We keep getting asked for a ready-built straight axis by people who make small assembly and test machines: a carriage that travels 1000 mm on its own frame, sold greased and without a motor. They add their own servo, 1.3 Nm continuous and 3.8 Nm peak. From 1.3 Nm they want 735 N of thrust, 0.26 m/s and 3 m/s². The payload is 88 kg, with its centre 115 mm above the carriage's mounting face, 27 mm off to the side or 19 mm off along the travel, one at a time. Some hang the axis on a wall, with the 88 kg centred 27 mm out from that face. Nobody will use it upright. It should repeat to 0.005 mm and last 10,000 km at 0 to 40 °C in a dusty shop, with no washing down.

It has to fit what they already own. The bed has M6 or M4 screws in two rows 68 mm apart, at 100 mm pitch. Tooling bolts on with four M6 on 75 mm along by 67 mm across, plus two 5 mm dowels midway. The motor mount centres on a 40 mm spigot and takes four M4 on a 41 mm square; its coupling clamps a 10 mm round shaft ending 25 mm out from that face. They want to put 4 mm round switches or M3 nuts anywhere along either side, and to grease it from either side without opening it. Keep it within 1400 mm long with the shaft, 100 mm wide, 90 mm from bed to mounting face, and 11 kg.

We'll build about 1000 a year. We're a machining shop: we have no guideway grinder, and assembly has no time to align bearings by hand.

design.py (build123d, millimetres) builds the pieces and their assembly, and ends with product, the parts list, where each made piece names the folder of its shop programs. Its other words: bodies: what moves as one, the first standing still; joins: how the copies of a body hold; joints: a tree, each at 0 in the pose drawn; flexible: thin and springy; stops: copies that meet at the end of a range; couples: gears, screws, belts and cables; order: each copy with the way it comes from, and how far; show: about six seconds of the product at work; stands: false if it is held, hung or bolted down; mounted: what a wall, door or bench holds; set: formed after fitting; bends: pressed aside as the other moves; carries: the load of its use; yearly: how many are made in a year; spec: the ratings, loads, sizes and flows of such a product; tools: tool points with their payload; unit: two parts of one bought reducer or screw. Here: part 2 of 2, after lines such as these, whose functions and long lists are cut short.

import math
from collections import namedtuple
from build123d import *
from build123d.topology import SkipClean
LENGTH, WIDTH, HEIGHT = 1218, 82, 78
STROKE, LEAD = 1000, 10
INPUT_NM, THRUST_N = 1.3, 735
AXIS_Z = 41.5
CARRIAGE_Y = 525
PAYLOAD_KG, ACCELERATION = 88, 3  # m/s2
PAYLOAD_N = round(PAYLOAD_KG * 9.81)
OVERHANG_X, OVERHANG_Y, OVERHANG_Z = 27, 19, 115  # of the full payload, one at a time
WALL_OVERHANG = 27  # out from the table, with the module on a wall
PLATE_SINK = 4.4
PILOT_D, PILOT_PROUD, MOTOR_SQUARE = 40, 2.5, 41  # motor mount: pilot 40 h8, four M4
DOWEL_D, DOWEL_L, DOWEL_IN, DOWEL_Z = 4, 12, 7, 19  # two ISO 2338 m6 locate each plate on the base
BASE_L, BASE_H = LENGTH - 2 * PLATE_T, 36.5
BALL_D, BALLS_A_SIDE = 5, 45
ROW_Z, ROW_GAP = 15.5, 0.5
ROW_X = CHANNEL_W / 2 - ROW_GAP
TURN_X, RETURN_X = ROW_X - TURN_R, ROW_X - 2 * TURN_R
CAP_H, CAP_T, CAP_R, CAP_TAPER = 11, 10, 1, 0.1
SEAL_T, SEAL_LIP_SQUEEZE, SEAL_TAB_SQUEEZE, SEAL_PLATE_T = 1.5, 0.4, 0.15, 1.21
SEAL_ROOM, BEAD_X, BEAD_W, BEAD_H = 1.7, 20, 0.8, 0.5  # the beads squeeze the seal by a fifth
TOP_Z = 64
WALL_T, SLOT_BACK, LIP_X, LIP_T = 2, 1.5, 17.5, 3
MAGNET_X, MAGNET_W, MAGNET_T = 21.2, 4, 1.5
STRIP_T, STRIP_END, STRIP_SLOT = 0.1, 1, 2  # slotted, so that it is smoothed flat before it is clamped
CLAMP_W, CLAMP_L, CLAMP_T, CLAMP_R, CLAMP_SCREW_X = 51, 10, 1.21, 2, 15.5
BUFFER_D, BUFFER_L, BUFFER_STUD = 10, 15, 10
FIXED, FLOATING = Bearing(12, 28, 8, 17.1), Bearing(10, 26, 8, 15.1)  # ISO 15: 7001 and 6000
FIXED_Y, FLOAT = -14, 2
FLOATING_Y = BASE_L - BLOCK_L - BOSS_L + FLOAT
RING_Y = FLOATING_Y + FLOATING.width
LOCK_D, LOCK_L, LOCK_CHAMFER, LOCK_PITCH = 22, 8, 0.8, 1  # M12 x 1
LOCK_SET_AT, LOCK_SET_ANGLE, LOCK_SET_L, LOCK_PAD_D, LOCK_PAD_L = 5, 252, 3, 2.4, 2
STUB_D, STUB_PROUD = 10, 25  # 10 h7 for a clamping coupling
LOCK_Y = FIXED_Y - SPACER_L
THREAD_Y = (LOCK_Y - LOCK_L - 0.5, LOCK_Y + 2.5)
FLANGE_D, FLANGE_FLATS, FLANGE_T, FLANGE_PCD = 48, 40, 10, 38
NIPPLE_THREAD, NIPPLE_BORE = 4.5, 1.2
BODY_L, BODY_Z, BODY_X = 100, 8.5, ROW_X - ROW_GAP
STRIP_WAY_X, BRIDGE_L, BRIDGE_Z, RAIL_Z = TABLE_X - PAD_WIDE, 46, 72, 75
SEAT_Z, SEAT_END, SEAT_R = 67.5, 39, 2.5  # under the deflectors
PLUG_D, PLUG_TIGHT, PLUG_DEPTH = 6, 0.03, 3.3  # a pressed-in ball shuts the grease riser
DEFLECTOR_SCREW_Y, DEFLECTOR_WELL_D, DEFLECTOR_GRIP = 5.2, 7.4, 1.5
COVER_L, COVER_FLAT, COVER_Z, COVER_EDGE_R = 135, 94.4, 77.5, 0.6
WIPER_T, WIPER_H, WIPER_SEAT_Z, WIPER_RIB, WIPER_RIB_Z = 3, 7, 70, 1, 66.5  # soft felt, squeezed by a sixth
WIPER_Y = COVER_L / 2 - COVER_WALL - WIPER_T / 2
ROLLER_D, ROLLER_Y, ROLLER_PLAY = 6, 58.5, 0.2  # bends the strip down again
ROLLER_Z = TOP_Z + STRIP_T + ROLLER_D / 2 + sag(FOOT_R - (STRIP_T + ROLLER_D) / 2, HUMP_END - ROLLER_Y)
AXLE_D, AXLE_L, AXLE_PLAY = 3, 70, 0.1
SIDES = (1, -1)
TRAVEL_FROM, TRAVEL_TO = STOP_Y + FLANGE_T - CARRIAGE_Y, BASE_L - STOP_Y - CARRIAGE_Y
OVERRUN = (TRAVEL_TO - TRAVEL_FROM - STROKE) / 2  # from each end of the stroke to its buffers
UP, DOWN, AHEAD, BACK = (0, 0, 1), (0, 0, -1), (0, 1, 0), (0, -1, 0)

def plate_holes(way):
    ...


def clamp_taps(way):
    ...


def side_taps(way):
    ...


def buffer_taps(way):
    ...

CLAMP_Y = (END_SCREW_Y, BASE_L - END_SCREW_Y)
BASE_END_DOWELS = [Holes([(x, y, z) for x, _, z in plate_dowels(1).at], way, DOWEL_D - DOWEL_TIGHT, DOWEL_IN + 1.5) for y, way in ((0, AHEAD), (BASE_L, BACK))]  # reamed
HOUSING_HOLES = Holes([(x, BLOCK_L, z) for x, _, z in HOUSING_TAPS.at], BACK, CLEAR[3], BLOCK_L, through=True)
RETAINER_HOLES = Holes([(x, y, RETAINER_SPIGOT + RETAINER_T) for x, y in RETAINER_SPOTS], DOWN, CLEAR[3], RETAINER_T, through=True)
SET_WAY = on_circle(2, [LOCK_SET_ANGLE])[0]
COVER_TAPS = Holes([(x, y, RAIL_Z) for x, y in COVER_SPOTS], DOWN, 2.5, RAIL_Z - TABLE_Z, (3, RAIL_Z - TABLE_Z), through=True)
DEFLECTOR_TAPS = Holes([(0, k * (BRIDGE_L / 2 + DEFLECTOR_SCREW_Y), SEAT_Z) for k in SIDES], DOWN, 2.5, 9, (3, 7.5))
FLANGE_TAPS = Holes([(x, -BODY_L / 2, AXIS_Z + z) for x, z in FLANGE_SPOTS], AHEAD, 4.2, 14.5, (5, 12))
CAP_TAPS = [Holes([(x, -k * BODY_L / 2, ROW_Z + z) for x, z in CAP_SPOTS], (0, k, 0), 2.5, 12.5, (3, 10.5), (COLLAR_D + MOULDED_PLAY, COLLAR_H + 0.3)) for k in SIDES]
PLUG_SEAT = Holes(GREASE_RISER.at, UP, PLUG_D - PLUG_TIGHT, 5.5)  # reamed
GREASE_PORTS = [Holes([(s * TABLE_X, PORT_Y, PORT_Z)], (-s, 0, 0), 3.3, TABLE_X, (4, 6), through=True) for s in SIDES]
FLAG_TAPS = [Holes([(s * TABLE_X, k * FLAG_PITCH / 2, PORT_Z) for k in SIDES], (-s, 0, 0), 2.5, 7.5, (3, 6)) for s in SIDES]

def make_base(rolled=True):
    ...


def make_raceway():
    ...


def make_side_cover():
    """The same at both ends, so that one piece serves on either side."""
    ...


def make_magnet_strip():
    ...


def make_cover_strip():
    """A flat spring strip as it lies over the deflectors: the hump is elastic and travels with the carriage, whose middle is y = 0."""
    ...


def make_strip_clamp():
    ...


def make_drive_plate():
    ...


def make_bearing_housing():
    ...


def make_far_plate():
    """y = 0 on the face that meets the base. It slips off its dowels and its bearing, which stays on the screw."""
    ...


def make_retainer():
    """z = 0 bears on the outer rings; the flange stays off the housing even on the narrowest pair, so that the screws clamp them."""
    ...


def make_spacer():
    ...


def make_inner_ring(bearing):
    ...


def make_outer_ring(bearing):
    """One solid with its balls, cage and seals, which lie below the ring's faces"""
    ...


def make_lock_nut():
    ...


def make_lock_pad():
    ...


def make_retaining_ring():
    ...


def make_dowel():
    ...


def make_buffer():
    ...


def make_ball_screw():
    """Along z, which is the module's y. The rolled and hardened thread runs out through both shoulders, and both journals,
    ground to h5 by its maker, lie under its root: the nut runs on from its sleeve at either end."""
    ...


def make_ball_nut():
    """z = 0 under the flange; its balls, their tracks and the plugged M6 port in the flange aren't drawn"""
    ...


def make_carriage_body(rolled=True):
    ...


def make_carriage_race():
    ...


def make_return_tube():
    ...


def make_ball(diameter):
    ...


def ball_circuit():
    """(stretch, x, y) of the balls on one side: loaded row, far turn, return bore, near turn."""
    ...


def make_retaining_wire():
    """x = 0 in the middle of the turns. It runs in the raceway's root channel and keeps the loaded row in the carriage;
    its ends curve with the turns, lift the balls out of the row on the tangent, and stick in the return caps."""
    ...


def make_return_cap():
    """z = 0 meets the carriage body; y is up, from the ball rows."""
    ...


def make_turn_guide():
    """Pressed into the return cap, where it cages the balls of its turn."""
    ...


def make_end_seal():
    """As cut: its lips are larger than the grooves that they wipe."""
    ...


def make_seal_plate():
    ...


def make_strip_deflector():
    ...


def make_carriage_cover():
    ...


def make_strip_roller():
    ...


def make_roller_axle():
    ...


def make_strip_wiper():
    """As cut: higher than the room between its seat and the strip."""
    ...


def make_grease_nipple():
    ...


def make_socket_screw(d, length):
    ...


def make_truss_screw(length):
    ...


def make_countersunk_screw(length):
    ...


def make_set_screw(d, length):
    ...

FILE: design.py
def seated(*sets, grip=0.0):
    """The places of screws in sets of holes, their heads so far out from the mouths."""
    return [Location(Plane(Vector(at) - Vector(holes.into) * grip, x_dir=AHEAD if holes.into[0] else (1, 0, 0), z_dir=-Vector(holes.into))) for holes in sets for at in holes.at]


def on_axis(y, way=1):
    """The place of a round piece on the screw's axis, its z pointing along way x y."""
    return Pos(0, y, AXIS_Z) * Rot(-90 * way, 0, 0)


if __name__ == "__main__":
    raceway, side_cover, magnet, clamp = make_raceway(), make_side_cover(), make_magnet_strip(), make_strip_clamp()
    carriage_race, tube, ball, cap, guide = make_carriage_race(), make_return_tube(), make_ball(BALL_D), make_return_cap(), make_turn_guide()
    seal, seal_plate, deflector, wiper = make_end_seal(), make_seal_plate(), make_strip_deflector(), make_strip_wiper()
    buffer, nipple, fixed_inner, fixed_outer = make_buffer(), make_grease_nipple(), make_inner_ring(FIXED), make_outer_ring(FIXED)
    wire, roller, axle, dowel = make_retaining_wire(), make_strip_roller(), make_roller_axle(), make_dowel()
    m3x5, m3x10, m3x16, m3x20 = (make_socket_screw(3, length) for length in (5, 10, 16, 20))
    m4x20, m5x20, truss, countersunk = make_socket_screw(4, 20), make_socket_screw(5, 20), make_truss_screw(8), make_countersunk_screw(8)

    middle, far, carriage = Pos(0, BASE_L / 2, 0), Pos(0, BASE_L, 0), Pos(0, CARRIAGE_Y, 0)
    pair = (Rot(0, 0, 0), Rot(0, 0, 180))
    cap_faces = [carriage * turn * Pos(0, -BODY_L / 2, ROW_Z) * Rot(90, 0, 0) for turn in pair]
    roller_axes = [carriage * Pos(0, k * ROLLER_Y, ROLLER_Z) * Rot(0, 90, 0) for k in SIDES]
    lock = on_axis(LOCK_Y, -1)
    lock_set = lock * Rot(0, 0, LOCK_SET_ANGLE) * Pos(FIXED.bore / 2, 0, LOCK_SET_AT) * Rot(0, 90, 0)
    ends = ((Pos(), 1), (far, -1))

    assembly = Compound(children=[
        Pos() * make_base(),  # Base-1
        *[middle * turn * Pos(ROW_X, 0, ROW_Z) * Rot(0, -90, 0) * raceway for turn in pair],  # Raceway
        *[middle * turn * side_cover for turn in pair],  # Side cover
        *[middle * turn * Pos(MAGNET_X, 0, TOP_Z - MAGNET_T) * magnet for turn in pair],  # Magnet strip
        Pos(0, CARRIAGE_Y, TOP_Z) * make_cover_strip(),  # Cover strip-1
        *[Pos(0, y, TOP_Z + STRIP_T) * clamp for y in CLAMP_Y],  # Strip clamp
        *[end * place * truss for end, way in ends for place in seated(clamp_taps(way), grip=STRIP_T + CLAMP_T)],  # Clamp screw
        *[end * place * truss for end, way in ends for place in seated(*side_taps(way), grip=WALL_T)],  # Side screw
        *[place * dowel for place in seated(*BASE_END_DOWELS, grip=-DOWEL_IN)],  # Plate dowel
        Pos() * make_drive_plate(),  # Drive plate-1
        far * make_far_plate(),  # Far plate-1
        *[end * place * m4x20 for end, way in ends for place in seated(plate_holes(way), grip=-PLATE_SINK)],  # Plate screw
        *[end * place * buffer for end, way in ends for place in seated(buffer_taps(way))],  # Buffer
        Pos() * make_bearing_housing(),  # Bearing housing-1
        *[place * m3x16 for place in seated(HOUSING_HOLES)],  # Housing screw
        *[on_axis(FIXED_Y + k * FIXED.width) * fixed_outer for k in (1, 0)],  # Fixed bearing outer ring
        *[on_axis(FIXED_Y + k * FIXED.width) * fixed_inner for k in (1, 0)],  # Fixed bearing inner ring
        on_axis(FIXED_Y, -1) * make_retainer(),  # Retainer-1
        *[on_axis(FIXED_Y, -1) * place * m3x10 for place in seated(RETAINER_HOLES)],  # Retainer screw
        on_axis(FIXED_Y, -1) * make_spacer(),  # Spacer-1
        lock * make_lock_nut(),  # Lock nut-1
        lock_set * make_lock_pad(),  # Lock pad-1
        lock_set * Pos(0, 0, LOCK_PAD_L + LOCK_SET_L) * make_set_screw(3, LOCK_SET_L),  # Set screw-1
        on_axis(FLOATING_Y) * make_outer_ring(FLOATING),  # Floating bearing outer ring-1
        on_axis(FLOATING_Y) * make_inner_ring(FLOATING),  # Floating bearing inner ring-1
        on_axis(RING_Y) * make_retaining_ring(),  # Retaining ring-1
        on_axis(0) * make_ball_screw(),  # Ball screw-1
        on_axis(CARRIAGE_Y - BODY_L / 2, -1) * make_ball_nut(),  # Ball nut-1
        carriage * make_carriage_body(),  # Carriage body-1
        *[carriage * place * m5x20 for place in seated(FLANGE_TAPS, grip=FLANGE_T)],  # Flange screw
        *[carriage * turn * Pos(ROW_X, 0, ROW_Z) * Rot(0, 90, 0) * carriage_race for turn in pair],  # Carriage race
        *[carriage * turn * Pos(RETURN_X, 0, ROW_Z) * Rot(90, 0, 0) * tube for turn in pair],  # Return tube
        *[carriage * Pos(s * x, y, ROW_Z) * ball for s in SIDES for _, x, y in ball_circuit()],  # Guide ball
        *[carriage * turn * Pos(TURN_X, 0, ROW_Z) * wire for turn in pair],  # Retaining wire
        *[face * cap for face in cap_faces],  # Return cap
        *[face * Pos(s * TURN_X, 0, 0) * guide for face in cap_faces for s in SIDES],  # Turn guide
        *[face * Pos(0, 0, CAP_T + SEAL_ROOM - SEAL_T) * seal for face in cap_faces],  # End seal
        *[face * Pos(0, 0, CAP_T + SEAL_ROOM) * seal_plate for face in cap_faces],  # Seal plate
        *[carriage * place * m3x20 for place in seated(*CAP_TAPS, grip=CAP_T + SEAL_ROOM + SEAL_PLATE_T)],  # Return cap screw
        carriage * seated(PLUG_SEAT, grip=-PLUG_DEPTH)[0] * make_ball(PLUG_D),  # Grease plug-1
        *[carriage * place * nipple for place in seated(*GREASE_PORTS)],  # Grease nipple
        *[carriage * place * m3x5 for place in seated(*FLAG_TAPS)],  # Flag screw
        *[carriage * turn * Pos(0, BRIDGE_L / 2, SEAT_Z) * deflector for turn in pair],  # Strip deflector
        *[carriage * place * truss for place in seated(DEFLECTOR_TAPS, grip=DEFLECTOR_GRIP)],  # Deflector screw
        carriage * make_carriage_cover(),  # Carriage cover-1
        *[carriage * turn * Pos(0, WIPER_Y + WIPER_T / 2, TOP_Z + WIPER_H / 2) * Rot(90, 0, 0) * wiper for turn in pair],  # Strip wiper
        *[place * axle for place in roller_axes],  # Roller axle
        *[place * roller for place in roller_axes],  # Strip roller
        *[carriage * place * countersunk for place in seated(COVER_TAPS, grip=COVER_Z - RAIL_Z)],  # Cover screw
    ])


def copies(name, last, first=1):
    return [f"{name}-{k}" for k in range(first, last + 1)]


def put(names, way, travel):
    return {"put": [names] if isinstance(names, str) else names, "from": way, "travel": travel}


def fill(stretch, way, travel):
    """The steps that drop greased balls into one stretch of both circuits."""
    deepest_first = sorted((y * way[1], k) for k, (name, _, y) in enumerate(ball_circuit(), 1) if name == stretch)
    return [put(f"Guide ball-{first + k}", way, travel) for first in (0, BALLS_A_SIDE) for _, k in deepest_first]


def fill_rows():
    """The steps that feed the loaded rows from the open far end, round the wire's curve and down behind it."""
    return [{"put": [f"Guide ball-{first + k}"], "path": [[0, BODY_L / 2 + 1 - y, 0], [-s * 3, 4, 0], [0, 15, 0]]}
            for s, first in zip(SIDES, (0, BALLS_A_SIDE)) for k, (name, _, y) in enumerate(ball_circuit(), 1) if name == "row"]


def turned(travel):
    """The screw's angle at that travel."""
    return 360 * travel / LEAD


def stud(d, pitch, start, end):
    return [{"male": True, "d": d, "pitch": pitch, "from": [0, 0, start], "to": [0, 0, end]}]


RIGHT, LEFT, SET_OUT = (1, 0, 0), (-1, 0, 0), (SET_WAY[0], 0, SET_WAY[1])
ROLLERS = ("far roller", "near roller")
BALL_SCREW = "ball screw 16 x 10, rolled, C7, with preloaded flanged nut DIN 69051 form B; ends and grease hole machined to order"
ANGULAR_BEARING = "angular contact ball bearing 7001 2RS, 12 x 28 x 8, paired back to back"
TRUSS_SCREW = {"bought": "truss head screw JIS B 1111 M3 x 8, cross recess", "material": "bolt steel 23MnB4", "finish": "zinc steel", "grams": 0.7, "threads": stud(3, 0.5, 0, -8)}

product = {
    "name": "Ball screw linear module 82 x 78, lead 10, stroke 1000",
    "yearly": 1000,
    "pieces": {
        "Base": {"folder": "base", "material": "aluminium 6063-T6", "finish": "aluminium", "set": True},
        "Raceway": {"folder": "raceway", "material": "bearing steel 100Cr6", "finish": "steel"},
        "Side cover": {"folder": "side_cover", "material": "aluminium 6063-T6", "finish": "aluminium"},
        "Cover strip": {"folder": "cover_strip", "material": "stainless spring steel 301", "finish": "stainless steel", "flexible": True},
        "Strip clamp": {"folder": "strip_clamp", "material": "stainless steel 304", "finish": "stainless steel"},
        "Drive plate": {"folder": "drive_plate", "material": "aluminium 6061-T6", "finish": "#454545 anodised aluminium"},
        "Far plate": {"folder": "far_plate", "material": "aluminium 6061-T6", "finish": "#454545 anodised aluminium"},
        "Bearing housing": {"folder": "bearing_housing", "material": "aluminium 6061-T6", "finish": "aluminium"},
        "Retainer": {"folder": "retainer", "material": "stainless steel 303", "finish": "stainless steel"},
        "Spacer": {"folder": "spacer", "material": "steel C45", "finish": "blackened steel"},
        "Lock nut": {"folder": "lock_nut", "material": "steel C45", "finish": "blackened steel"},
        "Lock pad": {"folder": "lock_pad", "material": "brass C360", "finish": "brass"},
        "Carriage body": {"folder": "carriage_body", "material": "aluminium 6061-T6", "finish": "aluminium", "set": True},
        "Carriage race": {"folder": "carriage_race", "material": "bearing steel 100Cr6", "finish": "steel"},
        "Return tube": {"folder": "return_tube", "material": "acetal (POM)", "finish": "white plastic"},
        "Retaining wire": {"folder": "retaining_wire", "material": "spring steel", "finish": "steel"},
        "Return cap": {"folder": "return_cap", "material": "acetal (POM)", "finish": "black plastic"},
        "Turn guide": {"folder": "turn_guide", "material": "acetal (POM)", "finish": "white plastic"},
        "End seal": {"folder": "end_seal", "material": "rubber NBR", "finish": "black rubber"},
        "Seal plate": {"folder": "seal_plate", "material": "stainless steel 304", "finish": "stainless steel"},
        "Strip deflector": {"folder": "strip_deflector", "material": "acetal (POM)", "finish": "white plastic"},
        "Strip roller": {"folder": "strip_roller", "material": "acetal (POM)", "finish": "black plastic"},
        "Roller axle": {"folder": "roller_axle", "material": "stainless steel 304", "finish": "stainless steel"},
        "Carriage cover": {"folder": "carriage_cover", "material": "ABS", "finish": "#505052 plastic"},
        "Strip wiper": {"folder": "strip_wiper", "material": "felt", "finish": "black felt"},
        "Ball screw": {"bought": BALL_SCREW, "material": "alloy steel 42CrMo4", "finish": "steel", "grams": 1745, "threads": stud(FIXED.bore, LOCK_PITCH, *THREAD_Y[::-1])},
        "Ball nut": {"bought": BALL_SCREW, "material": "case-hardening steel 16MnCr5", "finish": "steel", "grams": 250},
        "Fixed bearing outer ring": {"bought": ANGULAR_BEARING, "material": "bearing steel 100Cr6", "finish": "steel", "grams": 15},
        "Fixed bearing inner ring": {"bought": ANGULAR_BEARING, "material": "bearing steel 100Cr6", "finish": "steel", "grams": 6},
        "Floating bearing outer ring": {"bought": "BEARING 6000"},
        "Floating bearing inner ring": {"bought": "BEARING 6000"},
        "Guide ball": {"bought": f"BALL {BALL_D}"},
        "Grease plug": {"bought": f"BALL {PLUG_D}"},
        "Plate dowel": {"bought": f"ISO2338 {DOWEL_D}x{DOWEL_L}"},
        "Retaining ring": {"bought": "circlip DIN 471 10 x 1", "material": "spring steel", "finish": "blackened steel", "grams": 0.4, "flexible": True},
        "Magnet strip": {"bought": f"self-adhesive flexible ferrite magnet tape {MAGNET_W} x {MAGNET_T}", "material": "rubber", "finish": "black rubber", "grams": 26},  # ferrite powder bound in rubber
        "Buffer": {"bought": "cylindrical buffer 10 x 15, polyurethane 90 Shore A, stud M4 x 10", "material": "TPU", "finish": "#b8862f plastic", "grams": 3, "threads": stud(4, 0.7, 0, -BUFFER_STUD)},  # its stud is steel
        "Grease nipple": {"bought": "ball-head grease nipple M4", "material": "free-cutting steel 11SMnPb30", "finish": "zinc steel", "grams": 1, "threads": stud(4, 0.7, 0, -NIPPLE_THREAD)},
        # Every screw and stud comes with a polyamide locking patch to DIN 267-28, which the names leave out
        "Plate screw": {"bought": "ISO4762 M4x20", "finish": "zinc steel"},
        "Housing screw": {"bought": "ISO4762 M3x16", "finish": "zinc steel"},
        "Retainer screw": {"bought": "ISO4762 M3x10", "finish": "zinc steel"},
        "Flange screw": {"bought": "ISO4762 M5x20", "finish": "zinc steel"},
        "Return cap screw": {"bought": "ISO4762 M3x20", "finish": "zinc steel"},
        "Deflector screw": TRUSS_SCREW,
        "Flag screw": {"bought": "ISO4762 M3x5", "finish": "zinc steel"},
        "Clamp screw": TRUSS_SCREW,
        "Side screw": TRUSS_SCREW,
        "Cover screw": {"bought": "ISO10642 M3x8", "finish": "zinc steel"},
        "Set screw": {"bought": "ISO4026 M3x3"},
    },
    "bodies": {
        "frame": ["Base-1"],  # the cover strip stands still with it, but its hump travels with the carriage
        "screw": ["Ball screw-1", *copies("Fixed bearing inner ring", 2), "Floating bearing inner ring-1", "Retaining ring-1", "Spacer-1", "Lock nut-1", "Lock pad-1", "Set screw-1"],
        "carriage": ["Carriage body-1", "Ball nut-1", *copies("Flange screw", 6), *copies("Carriage race", 2), *copies("Guide ball", 2 * BALLS_A_SIDE),
                     *copies("Retaining wire", 2), *copies("Return tube", 2), *copies("Return cap", 2), *copies("Turn guide", 4), *copies("End seal", 2), *copies("Seal plate", 2), *copies("Return cap screw", 4),
                     "Grease plug-1", *copies("Grease nipple", 2), *copies("Flag screw", 4), *copies("Strip deflector", 2), *copies("Deflector screw", 2),
                     "Carriage cover-1", *copies("Roller axle", 2), *copies("Strip wiper", 2), *copies("Cover screw", 4)],
        "far roller": ["Strip roller-1"],
        "near roller": ["Strip roller-2"],
    },
    "joins": [
        *[["Base-1", name, "stake"] for name in copies("Raceway", 2)],
        *[["Carriage body-1", name, "stake"] for name in copies("Carriage race", 2)],
        *[[name, "Base-1", "press"] for name in copies("Plate dowel", 4)],
        *[[name, f"Return cap-{k // 2 + 1}", "press"] for k, name in enumerate(copies("Turn guide", 4))],
        *[[name, "Carriage cover-1", "glue"] for name in copies("Roller axle", 2)],  # against turning; the forks bear the load
        *[[f"Magnet strip-{k}", f"Side cover-{k}", "glue"] for k in (1, 2)],
        *[["Cover strip-1", name, "magnet"] for name in copies("Magnet strip", 2)],
        *[[name, "Carriage cover-1", "glue"] for name in copies("Strip wiper", 2)],
        ["Retaining ring-1", "Ball screw-1", "snap"],
        ["Grease plug-1", "Carriage body-1", "press"],
    ],
    # A bare axis: motor, brake, encoder, switches and their cables are the user's, so it lists no drives.
    "joints": [
        {"name": "travel", "type": "slide", "on": "frame", "moves": "carriage", "at": [0, CARRIAGE_Y, ROW_Z], "axis": AHEAD, "range": [TRAVEL_FROM, TRAVEL_TO]},
        {"name": "spindle", "type": "hinge", "on": "frame", "moves": "screw", "at": [0, FIXED_Y + FIXED.width, AXIS_Z], "axis": BACK, "range": [turned(TRAVEL_FROM), turned(TRAVEL_TO)]},
        *[{"name": name, "type": "hinge", "on": "carriage", "moves": name, "at": [0, CARRIAGE_Y + k * ROLLER_Y, ROLLER_Z], "axis": LEFT} for name, k in zip(ROLLERS, SIDES)],
    ],
    "couples": [
        {"follows": "travel", "drive": "spindle", "ratio": LEAD / 360, "between": ["Ball nut-1", "Ball screw-1"], "unit": True},
        *[{"follows": name, "drive": "travel", "between": [roller, "Cover strip-1"], "friction": True} for name, roller in zip(ROLLERS, copies("Strip roller", 2))],
    ],
    "stops": [  # the two buffers of an end meet together
        {"joint": "travel", "at": TRAVEL_FROM, "between": ["Ball nut-1", "Buffer-1"]},
        {"joint": "travel", "at": TRAVEL_TO, "between": ["Carriage body-1", "Buffer-3"]},
    ],
    "bends": [
        *[["Cover strip-1", name] for name in copies("Strip deflector", 2) + copies("Strip roller", 2) + copies("Strip wiper", 2)],
        *[[lips, track] for lips in copies("End seal", 2) for track in copies("Raceway", 2)],
    ],
    "tools": [{"on": "Carriage body-1", "at": [0, CARRIAGE_Y, HEIGHT], "payload_kg": PAYLOAD_KG}],
    "carries": [{"on": ["Carriage body-1"], "newtons": PAYLOAD_N}],
    "stands": False,
    "mounted": ["Base-1"],
    "order": [
        {"put": ["Base-1"]},
        {"put": ["Raceway-1"], "path": [[-10, 0, 0], [0, 0, 40]]},
        {"put": ["Raceway-2"], "path": [[10, 0, 0], [0, 0, 40]]},
        put(copies("Plate dowel", 2), BACK, 15), put(copies("Plate dowel", 4, 3), AHEAD, 15),
        {"group": "right cover", "steps": [{"put": ["Side cover-1"]}, put("Magnet strip-1", UP, 10)]},
        put("@right cover", UP, 20),
        {"group": "left cover", "steps": [{"put": ["Side cover-2"]}, put("Magnet strip-2", UP, 10)]},
        put("@left cover", UP, 20),
        {"group": "near cap", "steps": [  # hollow side up
            {"put": ["Return cap-1"]}, put(copies("Retaining wire", 2), AHEAD, 15), *fill("near turn", AHEAD, 15), put(copies("Turn guide", 2), AHEAD, 15)]},
        {"group": "far cap", "steps": [{"put": ["Return cap-2"]}, *fill("far turn", BACK, 15), put(copies("Turn guide", 4, 3), BACK, 15)]},
        {"group": "carriage", "steps": [  # standing on its near end while the balls go in
            {"put": ["Carriage body-1"]},
            put("Carriage race-1", RIGHT, 30), put("Carriage race-2", LEFT, 30), put("Grease plug-1", DOWN, 15), put(copies("Return tube", 2), AHEAD, 115),
            put("@near cap", BACK, 125), put("End seal-1", BACK, 15), put("Seal plate-1", BACK, 15), put(copies("Return cap screw", 2), BACK, 30),
            *fill("return", AHEAD, 115), *fill_rows(),
            put("@far cap", AHEAD, 20), put("End seal-2", AHEAD, 15), put("Seal plate-2", AHEAD, 15), put(copies("Return cap screw", 4, 3), AHEAD, 30),
            put(["Ball screw-1", "Ball nut-1"], BACK, 760), put(copies("Flange screw", 6), BACK, 540),
            put("Grease nipple-1", RIGHT, 15), put("Grease nipple-2", LEFT, 15),
            put(copies("Strip deflector", 2), UP, 20), put(copies("Deflector screw", 2), UP, 25)]},
        put("@carriage", BACK, 1220),
        {"group": "drive end", "steps": [
            {"put": ["Drive plate-1"]},
            put("Bearing housing-1", AHEAD, 30), put(copies("Housing screw", 4), AHEAD, 30), put(copies("Buffer", 2), AHEAD, 15),
            put(["Fixed bearing outer ring-1", "Fixed bearing inner ring-1"], BACK, 30),
            put(["Fixed bearing outer ring-2", "Fixed bearing inner ring-2"], BACK, 30),
            put("Retainer-1", BACK, 15), put(copies("Retainer screw", 4), BACK, 20)]},
        put("@drive end", BACK, 90), put(copies("Plate screw", 4), BACK, 60),
        put("Spacer-1", BACK, 35),
        {"group": "lock nut", "steps": [{"put": ["Lock nut-1"]}, put("Lock pad-1", SET_OUT, 12), put("Set screw-1", SET_OUT, 12)]},
        put("@lock nut", BACK, 35),  # its set screw is tightened only once the nut is home
        put(["Floating bearing outer ring-1", "Floating bearing inner ring-1"], AHEAD, 40), put("Retaining ring-1", AHEAD, 30),
        {"group": "far end", "steps": [{"put": ["Far plate-1"]}, put(copies("Buffer", 4, 3), BACK, 15)]},
        put("@far end", AHEAD, 70), put(copies("Plate screw", 8, 5), AHEAD, 35),
        put(["Side screw-1", "Side screw-3"], RIGHT, 30), put(["Side screw-2", "Side screw-4"], LEFT, 30),
        put("Cover strip-1", UP, 25),
        *[{"group": name, "steps": [{"put": [f"Roller axle-{k}"]}, put(f"Strip roller-{k}", RIGHT, AXLE_L)]} for k, name in enumerate(ROLLERS, 1)],
        {"group": "carriage cover", "steps": [{"put": ["Carriage cover-1"]}, *[put(f"@{name}", DOWN, 15) for name in ROLLERS], put(copies("Strip wiper", 2), DOWN, 15)]},
        put("@carriage cover", UP, 25), put(copies("Cover screw", 4), UP, 15),
        put(copies("Strip clamp", 2), UP, 20), put(copies("Clamp screw", 4), UP, 30),
        put(copies("Flag screw", 2), RIGHT, 15), put(copies("Flag screw", 4, 3), LEFT, 15),
    ],
    "show": [
        {"move": {"spindle": turned(TRAVEL_FROM + OVERRUN)}, "seconds": 1.7, "steady": True},
        {"move": {"spindle": turned(TRAVEL_TO - OVERRUN)}, "seconds": 3.9, "steady": True},
        {"move": {"spindle": 0}, "seconds": 2.3, "steady": True},
    ],
    "spec": {
        "size": [LENGTH + STUB_PROUD, None, HEIGHT],  # nipples and flag screws stand out of the width of 82
        "grams": 9850,
        # The thrust is that at the nut; friction leaves about 710 N of it at the table
        "work": [{"drive": "spindle", "by": "motor", "out": "travel", "travel": STROKE, "newtons": THRUST_N, "rated": 1000 * INPUT_NM}],
        "mates": [["Base-1", "M6"], ["Carriage body-1", "M6"], ["Drive plate-1", f"holes {MOTOR_SQUARE}"]],
        "loads": [
            {"on": "Carriage body-1", "newtons": THRUST_N, "way": AHEAD, "at": [0, CARRIAGE_Y, HEIGHT]},
            {"on": "Carriage body-1", "newtons": PAYLOAD_N, "way": DOWN, "at": [OVERHANG_X, CARRIAGE_Y, HEIGHT]},
            {"on": "Carriage body-1", "newtons": PAYLOAD_N, "way": DOWN, "at": [0, CARRIAGE_Y + OVERHANG_Y, HEIGHT]},
            {"on": "Carriage body-1", "newtons": PAYLOAD_KG * ACCELERATION, "way": AHEAD, "at": [0, CARRIAGE_Y, HEIGHT + OVERHANG_Z]},
            {"on": "Carriage body-1", "newtons": PAYLOAD_N, "way": RIGHT, "at": [0, CARRIAGE_Y, HEIGHT + WALL_OVERHANG]},
        ],
    },
}
